We hire out equipment to retail chains and want to add a shop inspection robot: a camera on a slim pole, on a self-driving wheeled base, that patrols the aisles and reports gaps on the shelves.
Units move from shop to shop by van, get knocked by trolleys and come back for a quick overhaul between hires.

1. We need 1,000 a year, at a works cost of no more than 2,800 euros each.
2. One patrol is 400 m of aisle, done in 25 minutes or less. A charge lasts 4 hours. It recharges itself at a dock, which we order separately.
3. It photographs the shelves on one side from 150 to 1,400 mm above the floor while passing, with 400 mm between base and shelf. Pictures are judged on board.
4. The camera on the pole sits at least 1,400 mm up, turns through 300 degrees and looks 50 degrees up and 25 down.
5. Height at most 1,800 mm; pole at most 100 mm wide seen from the front; mass at most 25 kg. It turns round on the spot in a 600 mm gap.
6. It climbs 1:12 ramps and crosses thresholds of 12.7 mm, of which 6.4 are square and the rest bevelled 1:2. With the power off it stays put on such a ramp. Standing, it doesn't tip on a 10 degree slope in any direction.
7. A touch anywhere round the base stops it, with no more than 100 N on a shopper's ankle. On dry floors it stops at stairs from full speed.
8. Emergency stop to ISO 13850, 600 to 1,700 mm above the floor; releasing it restarts nothing.
9. It stands mopped floors, drinks spilled over it, and hair and threads on the floor.
10. One technician exchanges covers, camera head and drive units with hand tools.

We expect a maker with its own assembly, machining, printing and welding, and regular suppliers of castings, mouldings, rubber, profiles, sheet metal, springs, gears and circuit boards.

The designer's answer:

**What the patrol asks**

400 m in 25 minutes is 0.27 m/s, with no time to stop. One camera that scans each metre of shelf in 5 s would spend 2,000 s standing still, so the shelf pictures need fixed cameras that shoot in passing. I put three on one side of the pole, at 336, 848 and 1,360 mm. With 400 mm between base and shelf, the lenses are about 560 mm from the goods. To close the 512 mm between them, each needs a vertical field of 2 × atan(256/560) = 49 degrees. That covers 80 to 1,616 mm. The top camera is then free for high shelves and close looks.

I set the top speed at 0.3 m/s everywhere, for the sake of ankles and stairs. 400 m then takes 22 minutes.

**A slim pole on a small base**

The 600 mm gap settles the base. Two driven wheels on the middle line let it turn about its own centre. A 390 mm square with 101 mm corners sweeps a 468 mm circle; a 500 mm square with the same corners would sweep 623.

A tall pole on so small a base needs its weight low. A 12 mm steel ballast plate of about 5.5 kg hangs under a 4 mm chassis, with the battery right above it and the motors in its notches. I estimate the centre of mass at 220 mm. On 10 degrees that asks 186 N × 0.22 m × sin 10° = 7.1 N m. The casters carry 86 N, 130 mm fore and aft of the middle and 120 mm to the sides, so a pair lifts at about 11 N m, or 10 sideways.

**Keeping the tyres on the floor**

With six wheels fixed to one plate, the driven pair would hang in the air as soon as the front casters stood on a threshold. So each drive unit swings on a trailing arm of bent 3 mm steel, under a coil spring. The spring gives 0.87 N/mm × 29.6 mm = 26 N. Through the levers of 106 and 68 mm that is 40 N at the tyre, and the unit's own weight brings it to about 50 N. The wheel falls 8.4 mm and rises 13.2. A threshold takes 6.4 of the fall and 12.7 of the rise.

The arm's pivot is only 22 mm above the floor, so pulling or braking changes the tyre load by 22/68 = 0.32 of the force. At a friction of 0.5 the two tyres then pass 60 N forward and 43 N when braking or in reverse.

The wheels are 75 mm. At full rise their tops reach 88 mm, just under the cover. Wheels of 100 mm would lift the cover by 25 mm and ask a third more torque for the same pull. Swivel casters of useful size find no room under that cover, so four 72 mm omni wheels run on fixed axles. A 6.4 mm square edge asks 0.69 of a pair's 43 N, which is 30 N.

Each wheel has a bought 24 V gearmotor with encoder and brake, rated 1.5 N m at the wheel. A 1:12 ramp asks 0.29 N m. The 60 N at which the tyres slip is 1.1 N m a wheel, so the motor outlasts the grip. The brake holds 0.02 × 30 = 0.6 N m without current. Two 6001 bearings carry the axle. At full rise the tyre bears about 76 N, and up to 40 N sideways. The outer bearing then sees (76 × 34 + 40 × 37.5)/11 = 371 N, a small part of its static rating of about 2.4 kN. A lip on the wheel hub runs inside the bearing housing to keep hair out.

**Touching ankles, and stairs**

Strip switches round the base would feel a touch only on the strip itself. Instead the whole shell, skirt and cover together, floats 12 mm in any direction on four rubber mounts of 7 N/mm in all. Two Hall sensors watch magnets in the skirt and trip at 2 mm. At full stroke the mounts push with 84 N. They absorb ½ × 7 × 12² = 0.50 J, and the braked tyres about 0.3 J more, while 19 kg at 0.3 m/s carries 0.86 J. By this sum the stroke falls a little short. It must grow to 20 mm, on longer mounts of 4.5 N/mm in all: 90 N, and 0.90 J. On a wet floor (0.3) the tyres brake with 27 N over the last 15 mm, which makes 1.3 J together, against 1.08 J for 24 kg. It needs a test.

Eight cliff sensors watch the corners. The front four look out under the skirt at 50 degrees, and together see the floor 77 mm ahead of the front axles, 66 at the worst slant. Braking at 43 N/19 kg = 2.3 m/s², with 10 ms of delay, takes 23 mm from 0.3 m/s. From 0.5 m/s it would take 60.

Water that runs off the cover lands in a gutter in the skirt, which drains outside the chassis. A rubber collar seals the pole and hangs over the cover's neck.

**One profile, one rail**

A bought round tube is cheap, but every device in it would need its own fixing. At 1,000 a year I can have a 6063 profile, 80 mm across, with screw ports, a channel for the light strip and guides for a rail. The 1.5 mm aluminium rail carries side cameras, hub, head board, speaker, microphone and lights. It is built on the bench, slid in from the top and screwed from behind. Two depth cameras look forward, at 287 mm and near 1,180 mm. The emergency stop sits on a yellow pod at the back, at 830 mm. It faces up, so that a blow on it doesn't rock the pole.

**The head**

The cost aim decides the drives here. A servo with an encoder on each axis costs many times a geared can stepper, and the head is light, so I count steps from a home position. Pan goes through 26 and 78 teeth and gets 0.08 N m. Swinging a 0.4 kg head up to 30 degrees/s in 0.1 s asks about 0.003, and bearing drag is of the order of 0.01. The worst push that the robot stands, 15 N at the lens, loads the upper of the two 6804 bearings with 15 × 76.7/8.2 = 140 N, of about 2.3 kN that it bears at rest. Tilt is direct at 0.03 N m. Felt washers drag 0.01, and a 100 g ball that is 5 mm out of balance adds 0.005. A yoke of glass-filled nylon carries the ball between two arms.

**How it is made, wired and put together**

Shells, bezels, hubs and the pan gear are moulded, which asks for draft and even walls. Brackets, chassis and ballast are laser-cut, so a change costs no tool. Axles, housings and spindle are turned. The battery, computer and all cameras are bought modules.

The hub gathers the cameras in the mast, so all their pictures go down to the computer in one lead. The computer's heat goes through an aluminium block into the chassis. The head's leads pass a 14 mm hole in the spindle and twist; within 340 degrees that saves a slip ring.

Assembly starts with chassis and ballast, then wheel units, casters, sensors and boards. The mast goes on with its foot and rail, then battery, skirt, cover and collar. The head follows, and the insert that closes the cable hatch comes last. For service, the stop pod comes off and the cover slides up over the pole. The head lifts off with its drive once its leads are unplugged at the hatch.

**Check against the brief**

- Cost: not costed; it must be added up from suppliers' prices and our own hours before release. Can steppers, laser-cut brackets, extruded profiles and bought camera modules serve it.
- Patrol: met, 22 minutes at 0.3 m/s. Charge: 49 W × 4 h = 196 Wh of the pack's 252, met while the pack is fresh; below 78% of its capacity it must be replaced. Docking: to be tested.
- Shelf pictures and judging on board: to be tested with the chosen lens and software.
- Top camera: met, at 1,562 mm, 340 degrees, 60 up and 30 down.
- Size: met, 1,602 mm high, pole 82 mm wide over the bezels, 468 mm turning circle. Mass: met by estimate, 19 kg.
- Ramp: met, 0.29 N m against 1.5 driving and 0.6 parked. Threshold: to be tested. The rise has 0.5 mm to spare, and from standstill the tyres would need a grip of 0.67 on the square edge, so it takes a run, at no more than 0.3 m/s. If it stalls even so, the tyres must get a softer tread with that grip.
- 10 degree slope: met by estimate, 7.1 N m against 10 in the worst direction, sideways.
- Touch: missed at 0.3 m/s, where the sum above falls 0.06 J short; the longer stroke is to be tested. At 0.5 m/s even that would be used up, so 0.3 m/s is the top speed everywhere.
- Stairs: to be tested. At a friction of 0.5 it stops in 23 mm, of the 66 that it sees at the worst slant. On a wet floor (0.3) it needs about 34 mm, or 42 at 24 kg. From 0.5 m/s it would need about 92 there, and the front axles would pass the edge. Backward it is held to 0.2 m/s and brakes at 1.5 m/s², which takes 15 mm of the 30 that the rear sensors see at the worst slant.
- Emergency stop: height met, 830 mm, and a self-holding relay prevents a restart; the circuit is to be tested against ISO 13850.
- Water and hair: to be tested, with an eye on the omni wheels' open rollers.
- Exchange: met for covers and head. Met for a drive unit too, but slowly: it comes out on two bolts, once skirt and mast are off.
- Van and trolleys: not shown. What a knock and the ride put on shell, wheel arms and the pole's foot is to be worked out, then tried on a sample.

The weakness of a slim pole: about 15 N at the head, 186 N × 0.127 m / 1.56 m, tips the robot over, and a child can push that hard. The casters, and the cliff sensors with them, must stand further out under a wider base, with ballast up to 24 kg in all. How far is to be worked out from the push that the risk assessment sets, within the 600 mm gap.

The model that follows has neither the wider base nor the longer stroke yet. How chassis, mounts and neck make room for 20 mm is to be worked out with the new base. Both must change, and be tested wet and dry, before its release.

design.py (build123d, millimetres) builds the pieces and their assembly, and ends with product, the parts list, where each made piece names the folder of its shop programs. Its other words: bodies: what moves as one, the first standing still; joins: how the copies of a body hold; joints: a tree, each at 0 in the pose drawn; stops: copies that meet at the end of a range; couples: gears, screws, belts and cables; rolls: how it runs on the floor; springs: their two ends; cables: drawn only; order: each copy with the way it comes from, and how far; show: about six seconds of the product at work; along: threaded on before the wire is fixed; yearly: how many are made in a year; spec: the ratings, loads, sizes and flows of such a product; drives: what moves each axis; tools: tool points with their payload. Part 1 of 3:

FILE: design.py
"""Shop inspection robot: a wheeled base, a slim mast with five sensors, and a pan-tilt camera on top. It drives toward -y."""

import math

from build123d import *


# ---- Outside
base_w, base_corner, base_draft = 390, 100, 1
skirt_z, seam_z, seam_fall, seam_gap = 18, 79.3, 0.13, 0.4  # the seam follows the shoulder's edge, which falls toward the corners
neck_z, neck_r, shoulder_edge = 178, 41.6, 5
stroke = 12  # cover and skirt float as one shell, this far in any direction, and are the bumper
collar_z, collar_gap, collar_wall, neck_bore = 150, 0.5, 2.5, 53  # above this the flare is a rubber collar on the mast, under which the shell moves
flare_poles = [(neck_r, neck_z), (48, 143), (113, 86), (250, 79)]
mast_r, mast_top, ring_h = 40, 1493, 4
panel_z, panel_w, panel_l, panel_corner = 287, 20, 110, 8
strip_z, strip_w, strip_l = 732, 21, 614
recess_z, recess_w, recess_l, recess_corner = 1200, 62, 197, 8
notch_top, notch_bottom = (-26.5, 15), (-32.5, -58)  # y, and z from the middle of the insert
notch_top_r, notch_bottom_r = 1, 2
window_w, window_l, window_t = 36, 52, 1
bezel_d, bezel_proud = 50, 2.4
side_zs = [336 + 512 * k for k in range(3)]
lamp_z, lamp_d, lamp_hole_d = 1482, 5, 5.1
tilt_z, ball_r, glass_d = 1562, 37.4, 26
slot_w, slot_drop = 48, 30

# ---- Chassis and covers
cover_wall, skirt_wall = 3, 2.5
chassis_w, chassis_z, chassis_t = base_w - 2 * (skirt_wall + stroke + 0.5), 28, 4
chassis_corner = base_corner + 1 - (base_w - chassis_w) / 2
ballast_w, ballast_ends, ballast_t, ballast_wing = 191, (-151, 165), 12, (160, 62, 90)  # wings: reach, and from where to where behind the axle
deck = chassis_z + chassis_t
ballast_holes = [(x, y) for y in (-45, 45) for x in (-78, 78)]
baffle_z, baffle_setback, baffle_t = 70, 9.5, 1.3
rib_angles = (33, 67.5, 112.5, 147, 213, 247.5, 292.5, 327)
rest_spots = [(177, -3), (198, rib_angles[0]), (215, -45)]  # radius and angle of the cover's three right rests
rest_w, rest_t, rest_gap, rest_chamfer = 10, 1.2, 1.5, 2
lug_reach, lug_pitch, lug_d, lug_access_d = 176, 114, 14, 9
cover_spots = [(x * lug_reach, y * lug_pitch / 2) for y in (-1, 1) for x in (-1, 1)] + [(0, y * lug_reach) for y in (-1, 1)]
mount_d, mount_l, mount_stud, mount_spots = 15, 30, 6, [(x, y) for y in (-78, 78) for x in (-167, 167)]  # 7 N/mm in all
shelf_z = deck + mount_l
lug_z = shelf_z + skirt_wall
shelf_w, gutter_h, gutter_t, drain_size, drain_setback = 8, 4, 1.5, (3, 14), 1
shelf_relief, shelf_ramp, ramp_back = 1, 20, 6  # depth, slope, and from the skirt's lower edge to the slope
shelf_fillet, gutter_fillet, boss_fillet = (skirt_wall - shelf_relief) / 2, gutter_t / 2, 0.5
insert_melt = 0.3  # a heat-set insert's hole is this much smaller than its knurl
magnet_size, magnet_z, magnet_floor, magnet_boss_d = (5, 3), deck + 6, 1, 8
switch_pad, pad_d = (0, 110, 121), 30
foot_l, foot_w, foot_h, foot_flange, foot_leg, foot_top, foot_recess = 120, 124, 56, 8, 7, 10, 2
foot_span, foot_cable_d, foot_seat_r = 72, 30, mast_r + 0.3
foot_holes = [(x, y) for y in (-50, 50) for x in (-50, 50)]
dowel_spots = [(0, -53), (0, 53)]
tunnel_xs, tunnel_z, tunnel_d = (-14, 14), 26, 22

# ---- Wheel units; x is measured from the middle of the robot
wheel_r, wheel_w, track = 37.5, 20, 296
gearbox_x, gearbox_d, gearbox_l, gearbox_circle, brake_size = 98, 42, 70, 35, (32, 16)
housing_d, housing_l, spigot_d = 44, 33, 26
wheel_bearing, clip_t = (12, 28, 8), 1.2
bearing_xs = (110, 121)
axle_x, set_screw_x, hub_x, hub_l, hub_seat, hub_flat = 101, 105.5, 139.5, 15, 10, 4
rim_r, rim_w = wheel_r - 4, wheel_w - 3
arm_t, arm_w, fork_h, fork_drop, fork_reach = 3, 37.2, 30, 6.5, 9  # the fork takes the tyre's side loads; most of it lies above the pivot, clear of the floor
arm_x = gearbox_x + housing_l
pivot_y, pivot_z = -68, chassis_z - ballast_t / 2  # low, so that pulling and braking change a tyre's load by only a third of their force
pivot_d, pivot_l, pivot_thread, pivot_tap_l = 6, 40, 5, 11.5
bush_d, bush_flange = 8, 1
tongue_xs, tongue_root, tongue_tip = (108, 129), -52, pivot_y - 6
arm_droop, arm_bump = 7, 11.5  # the wheels fall 8.4 and rise 13.2; the foot of a 1:12 ramp takes 5.4 of the fall, a threshold of 12.7 takes 6.4 and then 12.7 of the rise
spring_x, spring_y, spring_bolt_l, spring_washer, tab_top = 116, 38, 60, (8.4, 24, 2), 47.6
tab_y, tab_w, tab_slot = spring_y + 2.5, 28, (20, 9.6)
spring_wire, spring_d, spring_coils, spring_free = 1.4, 20, 7, 68  # 0.87 N/mm: 50 N on each tyre, 32 N at full droop and 75 N on a threshold
spring_top = chassis_z + spring_bolt_l - spring_washer[2]
spring_l = spring_top - tab_top
stop_d, stop_bore, bump_l, droop_l = 16, 7.7, 15, 3
caster_spots = [(x, y) for y in (-130, 130) for x in (-120, 120)]  # omni wheels: a swivel caster of their size would find no room under the shoulder
caster_axle_d, caster_axle_l, caster_pitch, caster_w, caster_hub_w = 8, 50, 40, 24, 29
caster_r = deck + caster_axle_d / 2
caster_well = (caster_hub_w + 0.5, 2 * caster_r + 4, 8)

# ---- Electrics in the base
battery_y, battery_size, pad_t, pad_squeeze = -108, (152, 76, 46), 6, 2
strap_t, strap_w, strap_holes = 1.5, 40, [(x, y) for y in (-12, 12) for x in (-87, 87)]
pad_size, pad_corner = (battery_size[0] - 12, strap_w - 4), 3
contact_y, contact_xs, acetal_t, carrier_hole_xs = -164, (-24, 24), 5, (-41, 41)
contact_shank, contact_flat = 7, 2.9
strap_rise = battery_size[2] + pad_t - pad_squeeze - acetal_t
corners = [(x, y) for y in (-1, 1) for x in (-1, 1)]
cliff_front = [(89, -163, -70), (162, -114, -50)]  # x, y and heading of the right pair, which look out under the skirt: 77 ahead of the front wheels, 66 at the worst slant
cliff_rear = [(94, 172, 90), (154, 144, 40)]  # these look straight down: 42 behind the rear wheels, 30 at the worst slant
cliff_size, cliff_pitch, cliff_tilt, cliff_rise = (13, 10, 9), 19, 50, 7.5
cliff_bracket_t, cliff_bracket_w, cliff_foot, cliff_foot_y, cliff_notch = 1.5, 25, 10, -11, (16, 18, 11)  # notch: how far ahead, length, width
bumper_spots, bumper_size, bumper_pitch = [(x * lug_reach, 30) for x in (-1, 1)], (12, 6, 3), 19
board_t, board_z = 1.6, chassis_z + 12
computer_at, computer_holes = (-64, 98), [(x, y) for y in (-29, 29) for x in (-24.5, 24.5)]
spreader_size, spreader_pitch = (44, 30, 4), 34
motion_at, motion_size = (32, 94), (120, 60)
power_at, power_size = (29, 148), (114, 42)
board_margin = 4
motion_plugs = {"supply": (45, 24), "stop": (2, 25.5), "computer": (-55, 12), "right motor": (40, -23.5), "left motor": (-10, -23.5), "right encoder": (20, -25), "left encoder": (-30, -25),
                "cliff": (-37, 25.5), "bumper": (-18, 25.5), "head": (18, 25), "light": (-55, -7), "dock": (-55, 3), "right brake": (7.3, -25.5), "left brake": (0.8, -25.5)}
power_plugs = {"battery": (42, 14), "switch": (24, 14), "charge": (51, -3), "motion": (16, -14), "mast": (-41, -16), "computer": (-51, 2), "dock": (5, -17)}
antenna_xs, antenna_z = (-70, 45), 54

# ---- Inside the mast
mast_z = deck + foot_h - foot_recess
mast_wall, port_circle, port_core, port_thread = 2, 32, 4.2, 15
port_spots = [(port_circle * math.cos(math.radians(a)), port_circle * math.sin(math.radians(a))) for a in (45, 135, 225, 315)]
front_y, rebate_y, channel_y, channel_w, ledge_y, ledge_w, opening_y = -36, -37.5, -32, 15, -24, 59, -17.5
leg_cutback, side_hole_d = 14, 25
recess_screw_zs, recess_post_l, recess_wall, recess_fillet = (-84, 84), 60, 1.8, 0.9
rail_y, rail_t, rail_w, rail_top, rail_play = 16.8, 1.5, 65, 1410, 0.5
rail_window, rail_window_size, rail_fork = (0, 945), (24, 48), (32, 84)
anchor_l, anchor_zs = 20, (200, 380, 560, 1150, 1390)
back_flat_y = rail_y + anchor_l  # the rail's anchors, the low camera's spacers and the insert's posts are screwed against this flat
tie_spots = [(x, z) for z in (240, 450, 660, 870, 1020) for x in (-14, 14)]
stop_z, stop_y, stop_lead_drop, stop_hole_d = 830, 62, 39, 10  # ISO 13850 wants the stop button 600 to 1700 above the floor; it faces up, so that a blow on it doesn't rock the mast
pod_size, pod_corner, pod_draft, pod_wall, pod_screw_zs = (36, 84), 6, 1, 2, (-72, -52)
pod_y, pod_knee_z, pod_toe_y = 77, -42, 50
led_size, led_spacer_l, led_pitch, led_count = (16, 606), 40, 28, 22
led_hole_zs = [5 * led_pitch * k for k in range(-2, 3)]
led_plug_z = -9 * led_pitch
depth_spacer_l, depth_hole_zs = 60, (-22.5, 22.5)
low_camera_y = back_flat_y - depth_spacer_l
low_camera_size, low_eyes, low_eye_d = (14, 90, 13.2), (-28, -8, 22, 35), 6
low_gasket_corner, low_gasket_hole = 6, 10
camera_pitch, camera_back, camera_socket = 28, 4.6, -14
side_x, bracket_t, bracket_hole_xs = 16.9, 2, (5, -4)
tof_size, tof_pitch, tof_eyes, eye_d, tof_bracket_t = (34, 50, 14), 36, (-6, 6), 9, 1.5
recess_boss_y = back_flat_y - recess_post_l - tof_bracket_t
gasket_size, gasket_corner, gasket_t, gasket_squeeze = (28, 44), 3, 1.5, 0.4
hub_z, hub_size, standoff_l = 1166, (48, 80), 8  # hub and head board lie behind the recess insert, whose opening is the hatch for their plugs
hub_ports = {"computer": (-11, -40), "low depth": (11, -40), "upper depth": (-13, -24), "supply": (13, -24), "low side": (-15, -4), "middle side": (15, -4),
             "speaker": (-9, 10), "microphone": (9, 10), "top side": (-15, 24), "main camera": (9, 24)}
speaker_z, speaker_pitch, mic_z, mic_pitch = 1065, 48, 1245, 18
grille = [(0, 0), *((r * math.cos(math.tau * k / n), r * math.sin(math.tau * k / n)) for r, n in ((4.5, 6), (9, 12)) for k in range(n))]
head_board_z, head_board_size = 1248, (46, 56)
head_plugs = {"supply": (0, -23), "pan": (-17, 8), "tilt": (0, 23), "home": (18, 12), "lamp": (18, 2)}

# ---- Pan drive and head
pan_bearing, passage_d = (20, 32, 7), 14
pan_housing_z, pan_housing_h, pan_shoulder = 1481, 16, (29, 1.2)
pan_top = pan_housing_z + pan_housing_h
pan_bearing_zs = (pan_top - pan_bearing[2], pan_top - 2 * pan_bearing[2] - pan_shoulder[1])
spindle_z, spindle_top, gear_seat, gear_flat = 1471, 1503, 18, 8.3
module, pinion_teeth, gear_teeth, backlash = 0.5, 26, 78, 0.06
centre_distance = module * (pinion_teeth + gear_teeth) / 2
gear_z, gear_w = 1476, 3.5
pinion_z, pinion_hub, pinion_l, pinion_screw_z = 1467.5, 7.5, 13, 3.2
stepper_offset, stepper_ears = 7, 31
plate_t, pan_spacer_l, pan_spacer_circle, pan_spacer_angles = 1.5, 25, 24.3, (0, 110, 250)
plate_z = mast_top - 3 - pan_spacer_l - plate_t
flag_r, flag_angle, sensor_screw_r, stop_r = 17.6, -55, 23.5, 24.5
yoke_t, yoke_circle, yoke_angles, yoke_inner, yoke_outer, yoke_cable_z = 3, 13.5, (90, 210, 330), 26.3, 30.7, 1519
yoke_face = 30.2
shell_z, shell_wall, shell_screw_xs, shell_screw_z, lug_y = pan_top + 0.5, 2, (-17, 17), 1511.5, 24
ball_wall, ball_half_w, ball_fillet, ball_screw_zs = 1.8, 25.5, 2, (-29, 29)
trunnion_d, trunnion_seat, trunnion_ear, trunnion_flange, bush_slit = 10, 12, 10.5, 1.5, 2.4
felt_washer, felt_x = (13, 17, 1.5), 26.8  # squeezed 0.2: 0.01 N m of drag holds the ball still within the motor's backlash
carrier_y, tilt_bracket_t, tilt_motor_x = -8.5, 1, 7
trunnion_flange_r, bush_l, drive_pin_l, drive_socket_l = 8, 8.5, yoke_face - tilt_motor_x - 4.5, 5.5
bush_mouth_r, bush_draft = 4.1, 3.5  # the mould shuts on the bore's taper, along the slit
drive_socket = (5.1, 1.54)  # slides over the motor's shaft of 5, 3 across its flats
camera_y = carrier_y - tilt_bracket_t
glass_y, glass_floor = -33.9, 1.5

LOW = (Align.CENTER, Align.CENTER, Align.MIN)
HIGH = (Align.CENTER, Align.CENTER, Align.MAX)
UP, DOWN, FRONT, BACK, RIGHT, LEFT = (0, 0, 1), (0, 0, -1), (0, -1, 0), (0, 1, 0), (1, 0, 0), (-1, 0, 0)


def at(x, y, z, way=UP, across=None):
    """A place whose z axis points along way, and whose x axis along across."""
    return Plane((x, y, z), x_dir=across or (UP if way[0] else RIGHT), z_dir=way).location


def polar(r, angle):
    return r * math.cos(math.radians(angle)), r * math.sin(math.radians(angle))


def outline(points, on=Plane.XZ):
    """A closed outline on a plane; a third number rounds that corner."""
    with BuildSketch() as sketch:
        Polygon(*[p[:2] for p in points], align=None)
        for u, v, radius in (p for p in points if len(p) == 3):
            fillet(sketch.vertices().sort_by_distance((u, v, 0))[0], radius)
    return on * sketch.sketch


def folded(points, t, on):
    """The section of a sheet of thickness t, bent to an inside radius of t; the metal lies to the left of the line through points."""
    corners = [Vector(*p) for p in points]
    ways = [(b - a).normalized() for a, b in zip(corners, corners[1:])]
    near, far = [], []
    for p, u, v in zip(corners, [ways[0], *ways], [*ways, ways[-1]]):
        q = p + Vector(-u.Y - v.Y, u.X + v.X) * (t / (1 + u.dot(v)))
        turn = u.cross(v).Z
        radii = [(), ()] if abs(turn) < 1e-6 else [(2 * t,), (t,)] if turn > 0 else [(t,), (2 * t,)]
        near.append((p.X, p.Y, *radii[0]))
        far.append((q.X, q.Y, *radii[1]))
    return outline(near + far[::-1], on)


def flatted(d, flat, both=False, on=Plane.XY):
    """A circle with a flat toward +x, or with two flats."""
    with BuildSketch() as sketch:
        Circle(d / 2)
        with Locations((0 if both else flat - d / 2, 0)):
            Rectangle(2 * flat if both else d, d + 1, mode=Mode.INTERSECT)
    return on * sketch.sketch


def teeth(count):
    """An involute spur gear of 20 degrees, with a tooth on +x."""
    pitch = module * count / 2
    base, root, tip = pitch * math.cos(math.radians(20)), pitch - 1.25 * module, pitch + module
    involute = lambda r: math.tan(math.acos(min(base / r, 1))) - math.acos(min(base / r, 1))
    half = lambda r: math.degrees((math.pi * module / 2 - backlash) / (2 * pitch) + involute(pitch) - involute(r))
    with BuildSketch() as sketch:
        with BuildLine():
            for k in range(count):
                middle, following = 360 * k / count, 360 * (k + 1) / count
                for hand in (-1, 1):
                    ThreePointArc(*[polar(r, middle + hand * half(r)) for r in (root, pitch, tip)])
                Line(polar(tip, middle - half(tip)), polar(tip, middle + half(tip)))
                Line(polar(root, middle + half(root)), polar(root, following - half(root)))
        make_face()
    return sketch.sketch


def insert_hole(d, length, depth):
    """For a heat-set insert; it cores the boss out to depth."""
    r = d / 2 + 0.5 - insert_melt / 2
    with BuildPart() as part:
        revolve(outline([(0, 0), (r + 0.04, 0), (r - 0.04, length), (r - 0.2, depth), (0, depth)]), Axis.Z)
    return part.part


def face_at(builder, z):
    """The largest level face at the height z."""
    return builder.faces().filter_by(Plane.XY).filter_by_position(Axis.Z, z - 0.01, z + 0.01).sort_by(SortBy.AREA)[-1]


def board_holes(size):
    return [(x * (size[0] / 2 - board_margin), y * (size[1] / 2 - board_margin)) for y in (-1, 1) for x in (-1, 1)]


def shifted(spots, origin):
    return [(x + origin[0], y + origin[1]) for x, y in spots]


def square(pitch):
    return [(x * pitch / 2, y * pitch / 2) for y in (-1, 1) for x in (-1, 1)]


# ======== Base

def base_width(z):
    return base_w - 2 * (z - skirt_z) * math.tan(math.radians(base_draft))


def base_outline(back, z):
    """The skirt's lower edge, less back all round, at the height z."""
    with BuildSketch() as sketch:
        RectangleRounded(base_w - 2 * back, base_w - 2 * back, base_corner + 1 - back)
    return Plane.XY.offset(z) * sketch.sketch


def flare(inset):
    """The concave shoulder under the mast, less inset all round, as a solid."""
    curve = Edge.make_bezier(*flare_poles)
    with BuildPart() as part:
        with BuildSketch(Plane.XZ):
            with BuildLine():
                steps = [k / 12 for k in range(13)]
                line = Spline(*[curve @ t + (curve % t).rotate(Axis.Z, -90) * inset for t in steps]) if inset else Bezier(*flare_poles)
                start, end = line @ 0, line @ 1
                Polyline(end, (end.X, skirt_z), (0, skirt_z), (0, start.Y), start)
            make_face()
        revolve(axis=Axis.Z)
        low = lug_z - inset
        with BuildSketch(Plane.XY.offset(low)):
            RectangleRounded(base_width(low) - 2 * inset, base_width(low) - 2 * inset, base_corner - inset)
        extrude(amount=neck_z - low + 1, taper=base_draft, mode=Mode.INTERSECT)
        fillet([e for e in part.edges() if e.bounding_box().min.Z > low + 4 and e.bounding_box().max.Z < 100], shoulder_edge - inset)
    return part.part


def under_seam(drop=0.0, floor=shelf_z):
    """All that lies below the seam between cover and skirt out at the rim, and below floor inside it."""
    height = lambda r: seam_z - drop - seam_fall * (r - base_w / 2)
    with BuildPart() as part:
        revolve(outline([(0, 0), (320, 0), (320, height(320)), (150, height(150)), (150, floor), (0, floor)], Plane.XZ.rotated((0, 0, 45))), Axis.Z)
        extrude(base_outline(baffle_setback - 1.2, floor), 40, taper=-0.5, mode=Mode.SUBTRACT)
    return part.part


def cover_rests(top):
    """Six legs of crossed ribs, up to the height top."""
    with BuildPart() as rest:
        with BuildSketch(Plane.XY.offset(deck + rest_gap)):
            Rectangle(rest_w, rest_t)
            Rectangle(rest_t, rest_w)
        extrude(amount=top - deck - rest_gap, taper=-0.5)
        chamfer(rest.edges().group_by(Axis.Z)[0].group_by(SortBy.LENGTH)[0], rest_chamfer)
    return [Rot(0, 0, turn) * Pos(r, 0) * rest.part for r, angle in rest_spots for turn in (angle, 180 - angle)]


def cover_room():
    """The room under the cover, with its baffle, ribs, rests, bosses and the switch's well."""
    rib_slope = Plane((144, 0, 89.5), x_dir=(1, 0, -0.3), z_dir=(0.3, 0, 1))
    with BuildPart() as rib:
        with BuildSketch(rib_slope):
            Rectangle(104, 1.3)
        with BuildSketch(rib_slope.move(Pos(0, 0, 20))):
            Rectangle(110, 2.1)
        loft()
    with BuildPart() as baffle:  # it hangs behind the seam and keeps splashes out
        extrude(base_outline(baffle_setback, baffle_z), 20, taper=-1)
        extrude(base_outline(baffle_setback + baffle_t, baffle_z), 20, taper=1, mode=Mode.SUBTRACT)
    with BuildPart() as part:
        add(flare(cover_wall))
        add(baffle.part, mode=Mode.SUBTRACT)
        revolve(outline([(0, collar_z - 6), (neck_bore + 0.6, collar_z - 6), (neck_bore - 0.1, collar_z + 1), (0, collar_z + 1)]), Axis.Z)
        with BuildSketch(Plane.XY.offset(switch_pad[2] - cover_wall)):
            with Locations(switch_pad[:2]):
                Circle(pad_d / 2 - cover_wall + 0.4)
        extrude(amount=-24, taper=-8)
        with Locations(*[Rot(0, 0, angle) for angle in rib_angles]):
            add(rib.part, mode=Mode.SUBTRACT)
        add(cover_rests(collar_z), mode=Mode.SUBTRACT)
        with Locations(*[(x, y, lug_z) for x, y in cover_spots]):
            Cone(4.6, 5, 23, align=LOW, mode=Mode.SUBTRACT)
    return part.part


def make_base_cover():
    with BuildPart() as part:
        add(flare(0))
        split(bisect_by=Plane.XY.offset(collar_z), keep=Keep.BOTTOM)
        with BuildSketch(Plane.XY.offset(switch_pad[2])):  # a level pad for the main switch
            with Locations(switch_pad[:2]):
                Circle(pad_d / 2)
        extrude(amount=-23, taper=-8)
        add(cover_room(), mode=Mode.SUBTRACT)
        add(under_seam(), mode=Mode.SUBTRACT)
        add(cover_rests(lug_z))  # they hang clear of the chassis, and land on it when a foot presses the shell down
        with Locations(switch_pad):
            Cylinder(8.1, 2 * cover_wall + 1, mode=Mode.SUBTRACT)
        for x, y in cover_spots:
            with Locations((x, y, lug_z)):
                add(insert_hole(4, 8, 19.3 if x else 20.6), mode=Mode.SUBTRACT)
    return part.part


def make_neck_collar():
    """The top of the flare: it grips the mast, hangs free over the cover's neck and sheds liquid onto the shoulder. It stretches over the side bezels."""
    grip, grip_l, hem = mast_r - 0.9, 12, collar_z + collar_gap
    with BuildPart() as part:
        with BuildSketch(Plane.XZ):
            with BuildLine():
                Bezier(*flare_poles)
                Polyline(flare_poles[-1], (grip, flare_poles[-1][1]), (grip, neck_z), flare_poles[0])
            make_face()
            with Locations((0, hem)):
                Rectangle(base_w, neck_z, align=(Align.MIN, Align.MIN), mode=Mode.INTERSECT)
            Polygon((grip, hem), (neck_bore, hem), (grip + 6, hem + 9), (grip + collar_wall, neck_z - grip_l - 1), (grip + 0.6, neck_z - grip_l - 1), (grip, neck_z - grip_l), align=None, mode=Mode.SUBTRACT)
        revolve(axis=Axis.Z)
    return part.part


def magnet_well():
    with BuildPart() as part:
        Cone(magnet_size[0] / 2 + 0.1, magnet_size[0] / 2 + 0.35, lug_z - magnet_z, align=LOW)
    return part.part


def skirt_room():
    """The room under the shelf, which thins toward the wall so that it leaves no sink outside."""
    root = shelf_z + shelf_relief
    with BuildPart() as part:
        extrude(base_outline(skirt_wall, skirt_z), root - skirt_z, taper=base_draft)
        fillet(part.edges().group_by(Axis.Z)[-1], shelf_fillet)
        extrude(at(0, 0, root, DOWN) * base_outline(ramp_back, 0), shelf_relief, taper=90 - shelf_ramp, mode=Mode.SUBTRACT)
    return part.part


def make_skirt():
    """The bumper: it carries the cover, floats on four rubber mounts, and lands on the chassis' edge at the end of its stroke. Two magnets hang from it over the bumper switches."""
    top = seam_z + 1
    with BuildPart() as part:
        extrude(base_outline(0, skirt_z), top - skirt_z, taper=base_draft)
        add(under_seam(seam_gap, baffle_z), mode=Mode.INTERSECT)
        add(skirt_room(), mode=Mode.SUBTRACT)
        inner = base_width(shelf_z) - 2 * skirt_wall
        with BuildSketch(Plane.XY.offset(shelf_z + skirt_wall)):
            RectangleRounded(inner, inner, base_corner - skirt_wall)
        extrude(amount=top - shelf_z, taper=-0.5, mode=Mode.SUBTRACT)
        fillet(face_at(part, lug_z).outer_wire().edges(), shelf_fillet)
        opening, corner = inner - 2 * shelf_w, base_corner - skirt_wall - shelf_w
        with BuildSketch(Plane.XY.offset(lug_z)):  # the shelf's rim makes it a gutter under the cover's edge
            RectangleRounded(opening + 2 * gutter_t, opening + 2 * gutter_t, corner + gutter_t)
        extrude(amount=gutter_h, taper=1)
        fillet(face_at(part, lug_z).inner_wires()[0].edges(), gutter_fillet)
        with BuildSketch(Plane.XY.offset(lug_z)):
            RectangleRounded(opening, opening, corner)
        extrude(amount=gutter_h, taper=-1, mode=Mode.SUBTRACT)
        with BuildSketch(Plane.XY.offset(shelf_z)):  # stiffening shelf with lugs for mounts, cover and magnets, and eight drains outside the chassis' edge
            RectangleRounded(opening, opening, corner)
            side, diagonal = inner / 2, math.sqrt(2) * (inner / 2 - base_corner + skirt_wall) + base_corner - skirt_wall
            for wall, start in ((side, 0), (diagonal, 45)):
                with PolarLocations(wall - drain_size[0] / 2 - drain_setback, 4, start_angle=start):
                    SlotOverall(drain_size[1], drain_size[0], rotation=90)
            for spots, width in ((mount_spots, mount_d + 5), (cover_spots, lug_d), (bumper_spots, magnet_boss_d + 2)):
                for x, y in spots:
                    with Locations(Pos(x, y) * Rot(0, 0, 90 * round(math.degrees(math.atan2(y, x)) / 90))):
                        Circle(width / 2, mode=Mode.SUBTRACT)
                        Rectangle(opening / 2 + 1 - max(abs(x), abs(y)), width, align=(Align.MIN, Align.CENTER), mode=Mode.SUBTRACT)
            with Locations(*mount_spots, *cover_spots):
                Circle(2.25)
        extrude(amount=skirt_wall, mode=Mode.SUBTRACT)
        with Locations(*[(x, y, magnet_z - magnet_floor) for x, y in bumper_spots]):
            Cone(magnet_boss_d / 2, magnet_boss_d / 2 + 0.3, shelf_z - magnet_z + magnet_floor, align=LOW)
            fillet(part.edges(Select.LAST).filter_by(GeomType.CIRCLE).group_by(Axis.Z)[-1], boss_fillet)
            with Locations((0, 0, magnet_floor)):
                add(magnet_well(), mode=Mode.SUBTRACT)
    return part.part


both_sides = lambda spots: [(side * x, y) for side in (1, -1) for x, y in spots]
caster_holes = [(x + k * caster_pitch / 2, y) for x, y in caster_spots for k in (-1, 1)]
facing = lambda spots: [Pos(side * x, y, deck) * Rot(0, 0, side * (heading - 90)) for side in (-1, 1) for x, y, heading in spots]
cliff_bracket_places, cliff_rear_places = facing(cliff_front), facing(cliff_rear)
cliff_seat = Pos(0, 0, cliff_rise) * Rot(cliff_tilt, 0, 0)
cliff_places = [place * cliff_seat for place in cliff_bracket_places] + cliff_rear_places
bumper_places = [Pos(x, y, deck) * Rot(0, 0, 90) for x, y in bumper_spots]
spots_of = lambda places, pitch, y=0: [tuple((place * Pos(k * pitch / 2, y)).position)[:2] for place in places for k in (-1, 1)]
cliff_bracket_holes, cliff_holes, bumper_holes = spots_of(cliff_bracket_places, cliff_pitch, cliff_foot_y), spots_of(cliff_rear_places, cliff_pitch), spots_of(bumper_places, bumper_pitch)
spreader_holes = [(computer_at[0] + k * spreader_pitch / 2, computer_at[1]) for k in (-1, 1)]
base_board_holes = shifted(board_holes(motion_size), motion_at) + shifted(board_holes(power_size), power_at)
strap_spots = shifted(strap_holes, (0, battery_y))
spring_spots = both_sides([(spring_x, spring_y)])
motor_notch, wheel_notch, arm_notch = (10, 27), (161, 45), (93, 137, -84, 59)
chassis_holes = {  # by diameter; 2, 3 and 4 are threads
    22: [(x, contact_y) for x in contact_xs], 9: both_sides([spot[:2] for spot in cliff_rear]), 6.6: foot_holes + ballast_holes, 4.5: caster_holes,
    5.2: dowel_spots, 4.2: base_board_holes + shifted(computer_holes, computer_at),
    4: mount_spots + strap_spots, 3: spreader_holes + [(x, contact_y) for x in carrier_hole_xs], 2: cliff_bracket_holes + cliff_holes + bumper_holes}


def make_chassis():
    """Its edge is the stop of the shell's stroke; notches there pass the cover's screws and the beams of the front cliff sensors."""
    (x0, y0), (x3, y3), (x1, x2, front, rear) = motor_notch, wheel_notch, arm_notch
    well = [(x0, -y0), (x1, -y0), (x1, front), (x2, front), (x2, -y3), (x3, -y3), (x3, y3), (x2, y3), (x2, rear), (x1, rear), (x1, y0), (x0, y0)]
    wells = [outline([(side * x, y, 3) for x, y in well[::side]], Plane.XY) for side in (1, -1)]
    ahead, length, width = cliff_notch
    with BuildPart() as part:
        with BuildSketch():
            RectangleRounded(chassis_w, chassis_w, chassis_corner)
            add(wells, mode=Mode.SUBTRACT)
            with Locations(*caster_spots):
                RectangleRounded(*caster_well, mode=Mode.SUBTRACT)
            for x, y in cover_spots:
                with Locations(Pos(x, y) * Rot(0, 0, 90 * round(math.degrees(math.atan2(y, x)) / 90)) * Pos(lug_access_d / 2, 0)):
                    SlotCenterToCenter(lug_access_d, lug_access_d, mode=Mode.SUBTRACT)
            with Locations(*[place * Pos(0, ahead, -deck) for place in cliff_bracket_places]):
                SlotCenterToCenter(length, width, rotation=90, mode=Mode.SUBTRACT)
            for d, spots in chassis_holes.items():
                with Locations(*spots):
                    Circle(d / 2, mode=Mode.SUBTRACT)
        extrude(amount=chassis_t)
    return part.part


def make_ballast():
    """Keeps the centre of mass low, ties the chassis across its wheel wells and takes the mast foot's bolts.
    It locates both wheel units: each arm's fork straddles a tongue, whose pivot hole is reamed in the same jig as the thread of the spring's bolt."""
    side, (x0, y0), (x1, x2), (reach, y1, y2) = ballast_w / 2, motor_notch, tongue_xs, ballast_wing
    half = [(side, ballast_ends[0], 20), (side, tongue_root, 4), (x1, tongue_root, 4), (x1, tongue_tip, 2), (x2, tongue_tip, 2), (x2, -y0, 4), (x0, -y0, 4), (x0, y0, 4),
            (x2, y0, 4), (x2, y1, 4), (reach, y1, 6), (reach, y2, 6), (side, y2, 4), (side, ballast_ends[1], 20)]
    core = pivot_thread / 2 - 0.4
    with BuildPart() as pivot_hole:
        revolve(outline([(0, x2), (pivot_d / 2, x2), (pivot_d / 2, side), (pivot_thread / 2, side), (pivot_thread / 2, side - pivot_tap_l), (core, side - pivot_tap_l),
                         (core, side - pivot_tap_l - 2), (0, side - pivot_tap_l - 2 - 0.6 * core)]), Axis.Z)
    plate = outline(half + [(-x, y, r) for x, y, r in half[::-1]], Plane.XY)
    with BuildPart() as part:
        with BuildSketch():
            add(plate)
            with Locations(*foot_holes, *ballast_holes, *spring_spots):
                Circle(3, mode=Mode.SUBTRACT)
            with Locations(*strap_spots, *spreader_holes):  # room for the tips of screws in the chassis
                Circle(2.5, mode=Mode.SUBTRACT)
        extrude(amount=ballast_t)
        with Locations(*[at(0, pivot_y, ballast_t / 2, way) for way in (RIGHT, LEFT)]):
            add(pivot_hole.part, mode=Mode.SUBTRACT)
    return part.part


def foot_section():
    inner, outer, toe, under = foot_span / 2, foot_span / 2 + foot_leg, foot_w / 2, foot_h - foot_top
    half = [(inner, under, 4), (inner, 0, 1), (toe, 0, 1), (toe, foot_flange, 1), (outer, foot_flange, 1.5), (outer, foot_h, 1)]
    return outline(half + [(-y, z, r) for y, z, r in half[::-1]], Plane.XY)


def make_mast_foot():
    """A length of extruded bridge section that stands over both gearmotors."""
    with BuildPart() as part:
        extrude(Plane.YZ * foot_section(), foot_l / 2, both=True)
        with Locations((0, 0, foot_h)):
            Cylinder(foot_seat_r, foot_recess, align=HIGH, mode=Mode.SUBTRACT)
            Hole(foot_cable_d / 2)
            with Locations(*port_spots):
                Hole(2.75)
        with Locations(*foot_holes):
            Hole(3.3)
        with Locations(*dowel_spots):
            Hole(4.98 / 2)
        with Locations(*[at(x, 0, tunnel_z, BACK) for x in tunnel_xs]):
            Hole(tunnel_d / 2)
    return part.part


caster_axle_outside = [(caster_axle_d / 2 - 0.5, 0), (caster_axle_d / 2, 0.5), (caster_axle_d / 2, caster_axle_l - 0.5), (caster_axle_d / 2 - 0.5, caster_axle_l)]
caster_axle_holes = [(caster_axle_l + k * caster_pitch) / 2 for k in (-1, 1)]


def make_caster_axle():
    """Lies on the chassis across the wheel's well, and is drawn down by two screws from below."""
    with BuildPart() as part:
        revolve(outline([(0, 0), *caster_axle_outside, (0, caster_axle_l)]), Axis.Z)
        with Locations(*[at(0, 0, z, RIGHT) for z in caster_axle_holes]):
            Hole(2)
    return part.part


def make_cliff_bracket():
    """Aims a front cliff sensor out under the skirt's edge. Its origin is on the chassis, under the sensor's eyes."""
    t, tilt = cliff_bracket_t, math.radians(cliff_tilt)
    knee, top = t * math.tan(tilt / 2) - (cliff_rise - t) / math.tan(tilt), (cliff_seat * Pos(0, cliff_size[1] / 2 + 1, -t)).position
    with BuildPart() as part:
        extrude(folded([(knee - cliff_foot, 0), (knee, 0), (top.Y, top.Z)], t, Plane.YZ), cliff_bracket_w / 2, both=True)
        with BuildSketch(Plane(cliff_seat)):
            SlotOverall(8, 4)
            with GridLocations(cliff_pitch, 0, 2, 1):
                Circle(1)
        extrude(amount=-t, mode=Mode.SUBTRACT)
        with Locations(*[(k * cliff_pitch / 2, cliff_foot_y, t) for k in (-1, 1)]):
            Hole(1.2, t)
    return part.part


def make_battery_strap():
    inner, rise, toe = battery_size[0] / 2 + 1, strap_rise, 93
    with BuildPart() as part:
        extrude(folded([(-toe, 0), (-inner, 0), (-inner, rise), (inner, rise), (inner, 0), (toe, 0)], strap_t, Plane.XZ), strap_w / 2, both=True)
        with Locations(*strap_holes):
            Hole(2.25)
    return part.part


def make_battery_frame():
    with BuildPart() as part:
        with BuildSketch():
            RectangleRounded(battery_size[0] + 14, battery_size[1] + 13, 12)
            RectangleRounded(188, strap_w + 2, 4)
            RectangleRounded(battery_size[0] + 1.2, battery_size[1] + 1.2, 5, mode=Mode.SUBTRACT)
            with Locations(*strap_holes):
                Circle(2.25, mode=Mode.SUBTRACT)
        extrude(amount=acetal_t)
    return part.part


def make_battery_pad():
    with BuildPart() as part:
        with BuildSketch():
            RectangleRounded(*pad_size, pad_corner)
        extrude(amount=pad_t)
    return part.part


def make_contact_carrier():
    hole = flatted(contact_shank + 0.2, contact_flat + 0.1)
    with BuildPart() as part:
        with BuildSketch():
            RectangleRounded(96, 24, 5)
            with Locations((0, -lug_reach - contact_y - 6)):
                SlotCenterToCenter(12, 12, rotation=90, mode=Mode.SUBTRACT)
            with Locations(*[(x, 0) for x in contact_xs]):
                add(hole, mode=Mode.SUBTRACT)
            with Locations(*[(x, 0) for x in carrier_hole_xs]):
                Circle(1.7, mode=Mode.SUBTRACT)
        extrude(amount=acetal_t)
    return part.part


contact_profile = [(6.5, -2.5), (8, -1), (8, 0), (contact_shank / 2, 0), (contact_shank / 2, acetal_t), (2, acetal_t), (2, 12.5), (1.5, 13)]


def make_charging_contact():
    """The terminal is clamped on the brass shoulder, so that the carrier bears no contact pressure; the flat stops it turning."""
    with BuildPart() as part:
        revolve(outline([(0, contact_profile[0][1]), *contact_profile, (0, contact_profile[-1][1])]), Axis.Z)
        with Locations((contact_flat + 1, 0, 0)):
            Box(2, contact_shank, acetal_t, align=LOW, mode=Mode.SUBTRACT)
    return part.part


def make_heat_spreader():
    with BuildPart() as part:
        with BuildSketch():
            RectangleRounded(*spreader_size[:2], 3)
            with GridLocations(spreader_pitch, 0, 2, 1):
                Circle(1.7, mode=Mode.SUBTRACT)
        extrude(amount=spreader_size[2])
    return part.part


def bare_board(size, holes):
    with BuildPart() as part:
        with BuildSketch():
            RectangleRounded(*size, 2)
            with Locations(*holes):
                Circle(1.6, mode=Mode.SUBTRACT)
        extrude(amount=board_t)
    return part.part


def make_motion_board():
    return bare_board(motion_size, board_holes(motion_size))


def make_power_board():
    return bare_board(power_size, board_holes(power_size))


# ======== Wheel unit

gearbox_holes = [polar(gearbox_circle / 2, 45 + 90 * k) for k in range(4)]


def make_wheel_arm_right():
    """Its origin is on the wheel's axis, at the inner face of the long cheek."""
    t, back = arm_t, arm_t - arm_w
    tab_z, tab_x, web_y = tab_top - wheel_r, spring_x - arm_x, pivot_y - fork_reach
    bend_z, root_y, tip_y, rise = tab_z - 2 * t, tab_y - tab_w / 2, tab_y + tab_w / 2, pivot_z - wheel_r
    low, high = rise - fork_drop, rise - fork_drop + fork_h
    with BuildPart() as part:
        with BuildSketch(Plane.YZ):
            Circle(housing_d / 2)
            Polygon((0, -19), (tip_y, -5), (tip_y, bend_z), (root_y, bend_z), (root_y, bend_z - 3), (0, bend_z - 3), align=None)
            Polygon((0, -19), (0, 18), (pivot_y + 6, high), (pivot_y, high), (pivot_y, low), (pivot_y + 6, low), align=None)
        extrude(amount=t)
        extrude(folded([(back, pivot_y + 8), (back, web_y - t), (t, web_y - t), (t, pivot_y)], t, Plane.XY.offset((low + high) / 2)), fork_h / 2, both=True)
        extrude(folded([(t, bend_z - 1), (t, tab_z), (tab_x - 11, tab_z)], t, Plane.XZ.offset(-tab_y)), tab_w / 2, both=True)
        with BuildSketch(Plane.YZ):
            Circle(spigot_d / 2 + 0.1)
            with Locations(*gearbox_holes):
                Circle(2.25)
            with Locations((pivot_y, rise)):
                Circle(bush_d / 2)
        extrude(amount=arm_w, both=True, mode=Mode.SUBTRACT)
        with BuildSketch(Plane.XY.offset(tab_z)):
            with Locations((tab_x, tab_y)):
                SlotOverall(*tab_slot, rotation=90)
        extrude(amount=-t, mode=Mode.SUBTRACT)
    return part.part


def make_wheel_arm_left():
    with BuildPart() as part:
        add(mirror(make_wheel_arm_right(), Plane.YZ, mode=Mode.PRIVATE))
    return part.part


housing_outside = [(housing_d / 2 - 0.5, 0), (housing_d / 2, 0.5), (housing_d / 2, housing_l - 0.5), (housing_d / 2 - 0.5, housing_l), (spigot_d / 2, housing_l),
                   (spigot_d / 2, housing_l + 4.5), (spigot_d / 2 - 0.5, housing_l + 5)]
housing_inside = [(14.5, 0), (14, 0.5), (14, housing_l - 2), (11.5, housing_l - 2), (11.5, housing_l + 5)]
housing_groove = (29.4, bearing_xs[0] - gearbox_x - 1.3, 1.3)  # DIN 472 - 28: diameter, start, width


def make_bearing_housing():
    """The 28 bore takes the gearbox's pilot and both 6001 bearings."""
    with BuildPart() as part:
        revolve(outline(housing_outside + housing_inside[::-1]), Axis.Z)
        with Locations((0, 0, housing_groove[1])):
            Cylinder(housing_groove[0] / 2, housing_groove[2], align=LOW, mode=Mode.SUBTRACT)
        with Locations(*gearbox_holes):
            Hole(2.15)
        with Locations(at(0, 0, set_screw_x - gearbox_x, RIGHT)):  # for the key of the axle's set screw
            Cylinder(2.25, housing_d, align=LOW, mode=Mode.SUBTRACT)
    return part.part


spacer_l = bearing_xs[1] - bearing_xs[0] - wheel_bearing[2]
spacer_outside = [(7.95, 0), (8.25, 0.3), (8.25, spacer_l - 0.3), (7.95, spacer_l)]
spacer_inside = [(6.05, 0), (6.05, spacer_l)]


def make_bearing_spacer():
    """Lies between the inner rings: both bearings are pressed onto the axle by those rings, and then slide into the housing."""
    with BuildPart() as part:
        revolve(outline(spacer_outside + spacer_inside[::-1]), Axis.Z)
    return part.part


collar_l, axle_shoulder = bearing_xs[0] - axle_x, hub_x - axle_x
axle_l = axle_shoulder + hub_l - 0.1  # the washer squeezes the hub by this much, and then bears on steel
axle_outside = [(7.75, 0), (8.25, 0.5), (8.25, collar_l), (6.005, collar_l), (6.005, axle_shoulder - 0.3), (5.7, axle_shoulder), (hub_seat / 2 - 0.02, axle_shoulder),
                (hub_seat / 2 - 0.02, axle_l - 0.5), (hub_seat / 2 - 0.52, axle_l)]
axle_groove = (11.5, bearing_xs[1] + wheel_bearing[2] - axle_x, 1.1)  # DIN 471 - 12
axle_bore, axle_thread = (8.02, 19), (5, 13)


def make_axle():
    with BuildPart() as part:
        revolve(outline([(0, 0), *axle_outside, (0, axle_l)]), Axis.Z)
        d, start, width = axle_groove
        revolve(outline([(d / 2, start), (7, start), (7, start + width), (d / 2, start + width)]), Axis.Z, mode=Mode.SUBTRACT)
        r, depth = axle_bore[0] / 2, axle_bore[1]
        revolve(outline([(0, 0), (r + 0.3, 0), (r, 0.3), (r, depth), (3.9, depth), (3.9, depth + 1), (0, depth + 3.3)]), Axis.Z, mode=Mode.SUBTRACT)
        r, end = axle_thread[0] / 2, axle_l - axle_thread[1]
        revolve(outline([(0, axle_l), (r, axle_l), (r, end), (2.1, end), (2.1, end - 2), (0, end - 3.3)]), Axis.Z, mode=Mode.SUBTRACT)
        with Locations((hub_flat - 0.02 + 2, 0, axle_shoulder)):
            Box(4, hub_seat + 4, hub_l, align=LOW, mode=Mode.SUBTRACT)
        with Locations(at(0, 0, set_screw_x - axle_x, RIGHT)):
            Cylinder(2, 10, align=LOW, mode=Mode.SUBTRACT)
    return part.part


def wheel_blank():
    """Web, rim and boss of the hub, and the lip that runs inside the bearing housing to keep threads out."""
    with BuildPart() as part:
        revolve(outline([(0, 0), (9.2, 0), (9.35, -6.5), (10.85, -6.5), (11, 0), (rim_r, 0), (rim_r - 0.3, rim_w), (rim_r - 2.75, rim_w), (rim_r - 3, 3, 1),
                         (8, 3, 1), (7.85, hub_l), (0, hub_l)]), Axis.Z)
    return part.part


def make_wheel_hub():
    with BuildPart() as part:
        add(wheel_blank())
        with BuildSketch(Plane.XY.offset(2)):
            with PolarLocations(rim_r / 2 + 2.5, 6, start_angle=30):
                Rectangle(rim_r - 9, 2.1)
        extrude(amount=10, taper=1)
        extrude(flatted(hub_seat + 0.1, hub_flat + 0.05), hub_l, mode=Mode.SUBTRACT)
    return part.part


def make_tyre():
    """Moulded round both edges of the hub's rim."""
    lip, low, high = rim_r - 1.8, (rim_w - wheel_w) / 2, (rim_w + wheel_w) / 2
    with BuildPart() as part:
        revolve(outline([(lip, low), (wheel_r - 0.3, low, 2), (wheel_r, rim_w / 2), (wheel_r - 0.3, high, 2), (lip, high), (lip, rim_w), (rim_r - 0.3, rim_w), (rim_r, 0), (lip, 0)]), Axis.Z)
    return part.part


def tube(bore, d, length):
    with BuildPart() as part:
        with BuildSketch():
            Circle(d / 2)
            Circle(bore / 2, mode=Mode.SUBTRACT)
        extrude(amount=length)
    return part.part


def make_spring():
    return tube(spring_d - 2 * spring_wire, spring_d, spring_l)


def make_bump_stop():
    return tube(stop_bore, stop_d, bump_l)


def make_droop_stop():
    return tube(stop_bore, stop_d, droop_l)


# ======== Mast

def mast_section():
    """The extrusion: four open screw ports, a channel for the light strip, lips that guide the rail in, and a flat at the back. Screws there draw the rail against the rear ports."""
    bore = mast_r - mast_wall
    with BuildSketch() as sketch:
        Circle(bore)
        with Locations((0, front_y - 5), (0, back_flat_y + 5)):
            Rectangle(40, 10, mode=Mode.SUBTRACT)
        with Locations(*both_sides([(channel_w / 2 + 0.9, channel_y - 5)])):
            Rectangle(1.8, 10, mode=Mode.SUBTRACT)
        with Locations(*both_sides([(33.5, rail_y - rail_play - 0.8)])):
            Rectangle(10, 1.6, mode=Mode.SUBTRACT)
        with PolarLocations(port_circle, 4, start_angle=45):
            Circle(4.3, mode=Mode.SUBTRACT)
            Rectangle(8, 4, align=(Align.MIN, Align.CENTER), mode=Mode.SUBTRACT)
            Circle(port_core / 2)
            Rectangle(6, 2, align=(Align.MAX, Align.CENTER))
        sharp = [v for v in sketch.vertices() if abs(v.Y) > 1 and min((Vector(v) - Vector(p)).length for p in port_spots) > port_core / 2 + 0.1]
        fillet(sharp, 0.5)
    with BuildSketch() as section:
        Circle(mast_r)
        add(sketch.sketch, mode=Mode.SUBTRACT)
    return section.sketch


recess_spots = [(0, recess_z + z) for z in recess_screw_zs]
depth_spots = [(0, panel_z + z) for z in depth_hole_zs]
anchor_spots, pod_spots = [(0, z) for z in anchor_zs], [(0, stop_z + z) for z in pod_screw_zs]
front_pockets = {  # height of the middle, y of the floor, width, length, corner radius (none: round ends)
    "rebate for the diffuser": (strip_z, rebate_y, strip_w + 0.4, strip_l + 1, None), "slot for the light": (strip_z, front_y + 0.5, channel_w - 0.1, strip_l - 6, None),
    "rebate for the low panel": (panel_z, rebate_y, panel_w + 0.4, panel_l + 0.4, panel_corner + 0.2), "slot for the low camera": (panel_z, front_y + 0.5, channel_w - 0.1, panel_l - 6, None),
    "seat of the recess insert": (recess_z, ledge_y, recess_w, recess_l, recess_corner), "opening behind the insert": (recess_z, opening_y, ledge_w, recess_l, recess_corner)}
rear_holes = {  # for sound, the screws of rail, low camera and insert, and the stop button's leads
    2.5: shifted(grille, (0, speaker_z)) + shifted(grille[:7], (0, mic_z)), 3.4: anchor_spots + pod_spots + depth_spots, 4.5: recess_spots, stop_hole_d: [(0, stop_z - stop_lead_drop)]}


def make_mast():
    """Heights are measured from the floor."""
    with BuildPart() as part:
        extrude(Plane.XY.offset(mast_z) * mast_section(), mast_top - mast_z)
        for z, align in ((mast_z, LOW), (mast_top, HIGH)):
            with Locations(*[(x, y, z) for x, y in port_spots]):
                Cylinder(2.5, port_thread, align=align, mode=Mode.SUBTRACT)
        for z, floor, width, length, corner in front_pockets.values():
            with BuildSketch(Plane.XZ.offset(-floor)):
                with Locations((0, z)):
                    RectangleRounded(width, length, corner) if corner else SlotOverall(length, width, rotation=90)
            extrude(amount=mast_r, mode=Mode.SUBTRACT)
        with Locations(*[at(mast_r - 6, 0, z, RIGHT) for z in side_zs]):
            Cylinder(side_hole_d / 2, 8, align=LOW, mode=Mode.SUBTRACT)
        with Locations(at(0, front_y + 1, lamp_z, FRONT)):
            Cylinder(lamp_hole_d / 2, 8, align=LOW, mode=Mode.SUBTRACT)
        with BuildSketch(Plane.XZ.offset(-mast_r)):
            for d, spots in rear_holes.items():
                with Locations(*spots):
                    Circle(d / 2)
        extrude(amount=5, mode=Mode.SUBTRACT)
    return part.part


led_spots = [(0, strip_z + z) for z in led_hole_zs]
bracket_spots = [(x, z) for z in side_zs for x in bracket_hole_xs]
rail_board_spots = shifted(board_holes(hub_size), (0, hub_z)) + shifted(board_holes(head_board_size), (0, head_board_z))
sound_spots = [(0, z + k * pitch / 2) for z, pitch in ((speaker_z, speaker_pitch), (mic_z, mic_pitch)) for k in (-1, 1)]
rail_holes = {9: recess_spots, 7: depth_spots, 4.2: rail_board_spots + led_spots + bracket_spots + sound_spots + anchor_spots + pod_spots}  # by diameter; posts and spacers pass freely, and 4.2 takes a clinch nut or standoff

def make_sensor_rail():
    """Flat; its x is the robot's x and its y the height above the floor. The cables run in the channel behind it."""
    with BuildPart() as part:
        with BuildSketch():
            with Locations((0, (mast_z + rail_top) / 2)):
                RectangleRounded(rail_w, rail_top - mast_z, 3)
            with Locations((0, mast_z)):
                RectangleRounded(rail_fork[0], 2 * rail_fork[1], 8, mode=Mode.SUBTRACT)
            with Locations(rail_window):
                RectangleRounded(*rail_window_size, 8, mode=Mode.SUBTRACT)
            with Locations(*tie_spots):  # for cable ties
                SlotOverall(6, 2.5, rotation=90, mode=Mode.SUBTRACT)
            for d, spots in rail_holes.items():
                with Locations(*spots):
                    Circle(d / 2, mode=Mode.SUBTRACT)
        extrude(amount=rail_t)
    return part.part


def diffuser_section():
    """A cap flush with the mast, and two legs whose barbs catch behind the channel."""
    leg = channel_w / 2 - 0.2
    half = [(strip_w / 2, -mast_r), (strip_w / 2, rebate_y), (leg, rebate_y), (leg, channel_y + 0.15), (leg + 0.7, channel_y + 0.15), (leg + 0.7, channel_y + 0.6),
            (leg - 0.3, channel_y + 2.4), (leg - 1.1, channel_y + 2.4), (leg - 1.1, -mast_r + 1.6)]
    with BuildSketch() as sketch:
        Polygon(*half, *[(-x, y) for x, y in half[::-1]], align=None)
        Circle(mast_r, mode=Mode.INTERSECT)
    return sketch.sketch


def make_light_diffuser():
    with BuildPart() as part:
        extrude(diffuser_section(), strip_l / 2, both=True)
        with BuildSketch(Plane.XZ):
            SlotOverall(strip_l, strip_w, rotation=90)
        extrude(amount=mast_r + 1, mode=Mode.INTERSECT)
        with BuildSketch(Plane.XZ):
            with GridLocations(0, strip_l, 1, 2):
                Rectangle(strip_w + 2, 2 * leg_cutback)
        extrude(amount=-rebate_y, mode=Mode.SUBTRACT)
    return part.part


def make_led_board():
    return bare_board(led_size, [(0, z) for z in led_hole_zs])


def make_low_panel():
    """Flat, so that it is no lens."""
    with BuildPart() as part:
        with BuildSketch():
            RectangleRounded(panel_w, panel_l, panel_corner)
        extrude(amount=window_t)
    return part.part


def make_low_gasket():
    """Black foam between the low depth camera and its panel: each eye has a cell of its own, so that no light of the emitter reaches the imagers."""
    with BuildPart() as part:
        with BuildSketch():
            RectangleRounded(*low_camera_size[:2], low_gasket_corner)
            with Locations(*[(0, y) for y in low_eyes]):
                Circle(low_gasket_hole / 2, mode=Mode.SUBTRACT)
        extrude(amount=gasket_t)
    return part.part


notch_slope = (Vector(0, *notch_top) - Vector(0, *notch_bottom)).normalized()
window_plane = Plane((Vector(0, *notch_top) + Vector(0, *notch_bottom)) / 2, x_dir=RIGHT, z_dir=Vector(RIGHT).cross(notch_slope))


def recess_room():
    wall, lean = recess_wall, notch_slope.Y / notch_slope.Z
    (y1, z1), (y0, z0) = notch_top, notch_bottom
    with BuildPart() as part:
        with BuildSketch(Plane.XZ.offset(-ledge_y - 1)):
            RectangleRounded(ledge_w - 1, recess_l - 2 * wall - 0.7, recess_corner - wall)
        extrude(amount=16, taper=1)
        Cylinder(mast_r - wall, 2 * recess_l, mode=Mode.INTERSECT)
        fillet(part.edges().filter_by(lambda e: e.bounding_box().max.Y < ledge_y), recess_fillet)
        extrude(outline([(-42, z1 + wall + 1), (y1 + wall + lean * wall, z1 + wall, notch_top_r + wall), (y0 + wall - lean * 0.8, z0 - 0.8, notch_bottom_r + wall), (-42, z0 - 12.1)], Plane.YZ),
                mast_r, both=True, mode=Mode.SUBTRACT)
        fillet(part.edges(Select.LAST).filter_by(GeomType.ELLIPSE), recess_fillet)
        with Locations(*[at(0, recess_boss_y, z, FRONT) for z in recess_screw_zs]):
            Cone(4.4, 4.65, 16, align=LOW, mode=Mode.SUBTRACT)
        fillet(part.edges(Select.LAST).filter_by(GeomType.BSPLINE), boss_fillet)
    return part.part


def notch():
    (y1, z1), (y0, z0) = notch_top, notch_bottom
    with BuildPart() as part:
        extrude(outline([(-42, z1 + 1), (y1, z1, notch_top_r), (y0, z0, notch_bottom_r), (-42, z0 - 9.5)], Plane.YZ), mast_r, both=True)
    return part.part


def make_recess_insert():
    with BuildPart() as part:
        with BuildSketch(Plane.XZ.offset(-ledge_y)):
            RectangleRounded(recess_w - 0.3, recess_l - 0.6, recess_corner - 0.15)
        extrude(amount=17, taper=0.5)
        Cylinder(mast_r, 2 * recess_l, mode=Mode.INTERSECT)
        add(notch(), mode=Mode.SUBTRACT)
        add(recess_room(), mode=Mode.SUBTRACT)
        with BuildSketch(window_plane.offset(-window_t + 0.2)):
            RectangleRounded(window_w + 0.4, window_l + 0.4, 3.2)
        extrude(amount=2, mode=Mode.SUBTRACT)
        with BuildSketch(Plane.XZ.offset(-ledge_y)):
            with Locations((0, window_plane.origin.Z)):
                RectangleRounded(window_w - 6, window_l - 6, 2)
        extrude(amount=12, mode=Mode.SUBTRACT)
        with Locations(*[at(0, recess_boss_y, z, FRONT) for z in recess_screw_zs]):
            add(insert_hole(4, 8, 13.5), mode=Mode.SUBTRACT)
    return part.part


def make_recess_window():
    with BuildPart() as part:
        with BuildSketch():
            RectangleRounded(window_w, window_l, 3)
        extrude(amount=window_t)
    return part.part


bezel_glass_x, bezel_glass_d, bezel_back, aperture_d = 38, 18, 36.8, 15


def make_side_bezel():
    """A saddle on the mast, with a raised rim round a dished window."""
    edge, reach = mast_r + 0.9, bezel_d / 2 + 1
    with BuildPart() as part:
        with BuildSketch(Plane.XZ):
            with BuildLine():
                ThreePointArc((edge, -reach), (mast_r + bezel_proud, 0), (edge, reach))
                Polyline((edge, reach), (mast_r, reach), (mast_r, -reach), (edge, -reach))
            make_face()
        revolve(axis=Axis.Z, revolution_arc=120)
        saddle = part.part.rotate(Axis.Z, -60)
    with BuildPart() as part:
        add(saddle)
        with Locations(at(30, 0, 0, RIGHT)):
            Cone(bezel_d / 2 + 0.3, bezel_d / 2 - 0.2, 14, align=LOW, mode=Mode.INTERSECT)
        with BuildPart() as spigot:
            with Locations(at(bezel_back, 0, 0, RIGHT)):
                Cone(side_hole_d / 2 - 0.2, side_hole_d / 2 - 0.1, 5, align=LOW)
            Cylinder(mast_r + 0.5, bezel_d, mode=Mode.INTERSECT)
        seat = bezel_glass_d / 2 + 0.1
        revolve(outline([(30, 0), (30, aperture_d / 2), (bezel_glass_x, aperture_d / 2), (bezel_glass_x, seat), (bezel_glass_x + 1, seat), (43, 15), (43, 0)], Plane.XY), Axis.X, mode=Mode.SUBTRACT)
    return part.part


def make_camera_bracket():
    """Its origin is on the mast's axis, level with the lens."""
    t, half = bracket_t, camera_pitch / 2
    with BuildPart() as part:
        with BuildSketch(Plane.YZ.offset(side_x - t)) as plate:
            Polygon((-17, -17), (16.4, -17), (16.4, -10), (11, -10), (11, 10), (16.4, 10), (16.4, 17), (-17, 17), align=None)
            fillet(plate.vertices().filter_by(lambda v: abs(v.Y) > 12), 2)
            with Locations((-17, 0)):  # for the camera's plug
                RectangleRounded(16, 14, 3, mode=Mode.SUBTRACT)
            with Locations(*square(2 * half)):
                Circle(1, mode=Mode.SUBTRACT)
        extrude(amount=t)
        extrude(folded([(side_x, 10), (side_x, rail_y), (-9, rail_y)], t, Plane.XY), 8, both=True)
        with Locations(*[at(x, rail_y, 0, BACK) for x in bracket_hole_xs]):
            Cylinder(1.7, 2 * t, mode=Mode.SUBTRACT)
    return part.part


tof_face = window_plane.offset(0.2 - window_t - gasket_t + gasket_squeeze)
tof_plane = tof_face.offset(-tof_size[2])


def make_depth_bracket():
    """A bow under the recess insert's two posts: it holds the upper depth camera square against the window. Its origin is the insert's."""
    low, high = (tof_plane.from_local_coords((0, k * (tof_size[1] / 2 + 3))) for k in (-1, 1))
    y, foot = recess_boss_y, recess_screw_zs[1]
    with BuildPart() as part:
        extrude(folded([(y, foot + 7), (y, foot - 9), (high.Y, high.Z), (low.Y, low.Z), (y, 9 - foot), (y, -foot - 7)], tof_bracket_t, Plane.YZ), 15, both=True)
        with Locations(*[tof_plane.location * Pos(0, k * tof_pitch / 2) for k in (-1, 1)]):
            Cylinder(1.7, 4, mode=Mode.SUBTRACT)
        with Locations(*[at(0, y, z, BACK) for z in recess_screw_zs]):
            Cylinder(2.25, 4, mode=Mode.SUBTRACT)
    return part.part


def make_window_gasket():
    """Black foam between the upper depth camera and its window: it keeps the emitter's light out of the receiver."""
    with BuildPart() as part:
        with BuildSketch():
            RectangleRounded(*gasket_size, gasket_corner)
            with Locations(*[(0, y) for y in tof_eyes]):
                Circle(eye_d / 2, mode=Mode.SUBTRACT)
        extrude(amount=gasket_t)
    return part.part


pod_root, pod_hole_d = mast_r - 6, 16.2
pod_face = Pos(0, stop_y, 0) * Rot(-pod_draft, 0, 0)


def pod_body(inset):
    """Its origin is on the mast's axis, level with the foot of the button."""
    top = (stop_y - pod_root) * math.tan(math.radians(pod_draft))
    slope = (Vector(0, pod_y, pod_knee_z) - Vector(0, pod_toe_y, top - pod_size[1])).normalized()
    with BuildPart() as part:
        with BuildSketch(Plane((0, pod_root, top - pod_size[1] / 2), x_dir=LEFT, z_dir=BACK)):
            RectangleRounded(pod_size[0] - 2 * inset, pod_size[1] - 2 * inset, pod_corner - inset)
        extrude(amount=pod_y - inset - pod_root, taper=pod_draft)
        split(bisect_by=Plane((0, pod_y, pod_knee_z), z_dir=slope.cross(Vector(RIGHT))).offset(-inset), keep=Keep.BOTTOM)
        fillet(part.edges().filter_by(lambda e: e.bounding_box().min.Y > pod_root + 1), pod_wall + 0.5 - inset)
    return part.part


def pod_room():
    with BuildPart() as part:
        add(pod_body(pod_wall))
        with Locations(*[at(0, pod_root, z, BACK) for z in pod_screw_zs]):
            Cone(4.4, 5.2, pod_y - pod_root, align=LOW, mode=Mode.SUBTRACT)
    return part.part


def make_stop_pod():
    """A saddle on the back of the mast that carries the stop button on its top"""
    with BuildPart() as part:
        add(pod_body(0))
        Cylinder(mast_r, 3 * pod_size[1], mode=Mode.SUBTRACT)
        add(pod_room(), mode=Mode.SUBTRACT)
        with Locations((0, stop_y, 0)):
            Cylinder(pod_hole_d / 2, 3 * pod_wall, mode=Mode.SUBTRACT)
        with Locations(*[at(0, mast_r + pod_wall, z, BACK) for z in pod_screw_zs]):
            Cone(3, 3.6, pod_y - mast_r, align=LOW, mode=Mode.SUBTRACT)
            Hole(1.7, 2 * pod_wall)
    return part.part


def make_head_board():
    return bare_board(head_board_size, board_holes(head_board_size))


# ======== Pan drive

ring_lip, ring_bore, flange_r = 1.5, 37, 38.5
ring_outside = [(mast_r - 0.3, 0), (mast_r, 0.3), (mast_r, ring_h - 0.3), (mast_r - 0.3, ring_h)]
ring_inside = [(ring_bore, 0), (ring_bore, ring_lip), (flange_r + 0.1, ring_lip), (flange_r + 0.1, ring_h)]


def make_ring():
    with BuildPart() as part:
        revolve(outline(ring_outside + ring_inside[::-1]), Axis.Z)
    return part.part


pan_seat = mast_top - pan_housing_z
pan_outside = [(20.5, 0), (21, 0.5), (21, pan_seat - 3), (26.95, pan_seat - 3), (27.45, pan_seat - 2.5), (27.45, pan_seat), (ring_bore - 0.05, pan_seat),
               (ring_bore - 0.05, pan_seat + ring_lip), (flange_r, pan_seat + ring_lip), (flange_r, pan_housing_h - 0.3), (flange_r - 0.3, pan_housing_h)]
pan_shoulder_zs = (pan_bearing_zs[1] + pan_bearing[2] - pan_housing_z, pan_bearing_zs[0] - pan_housing_z)
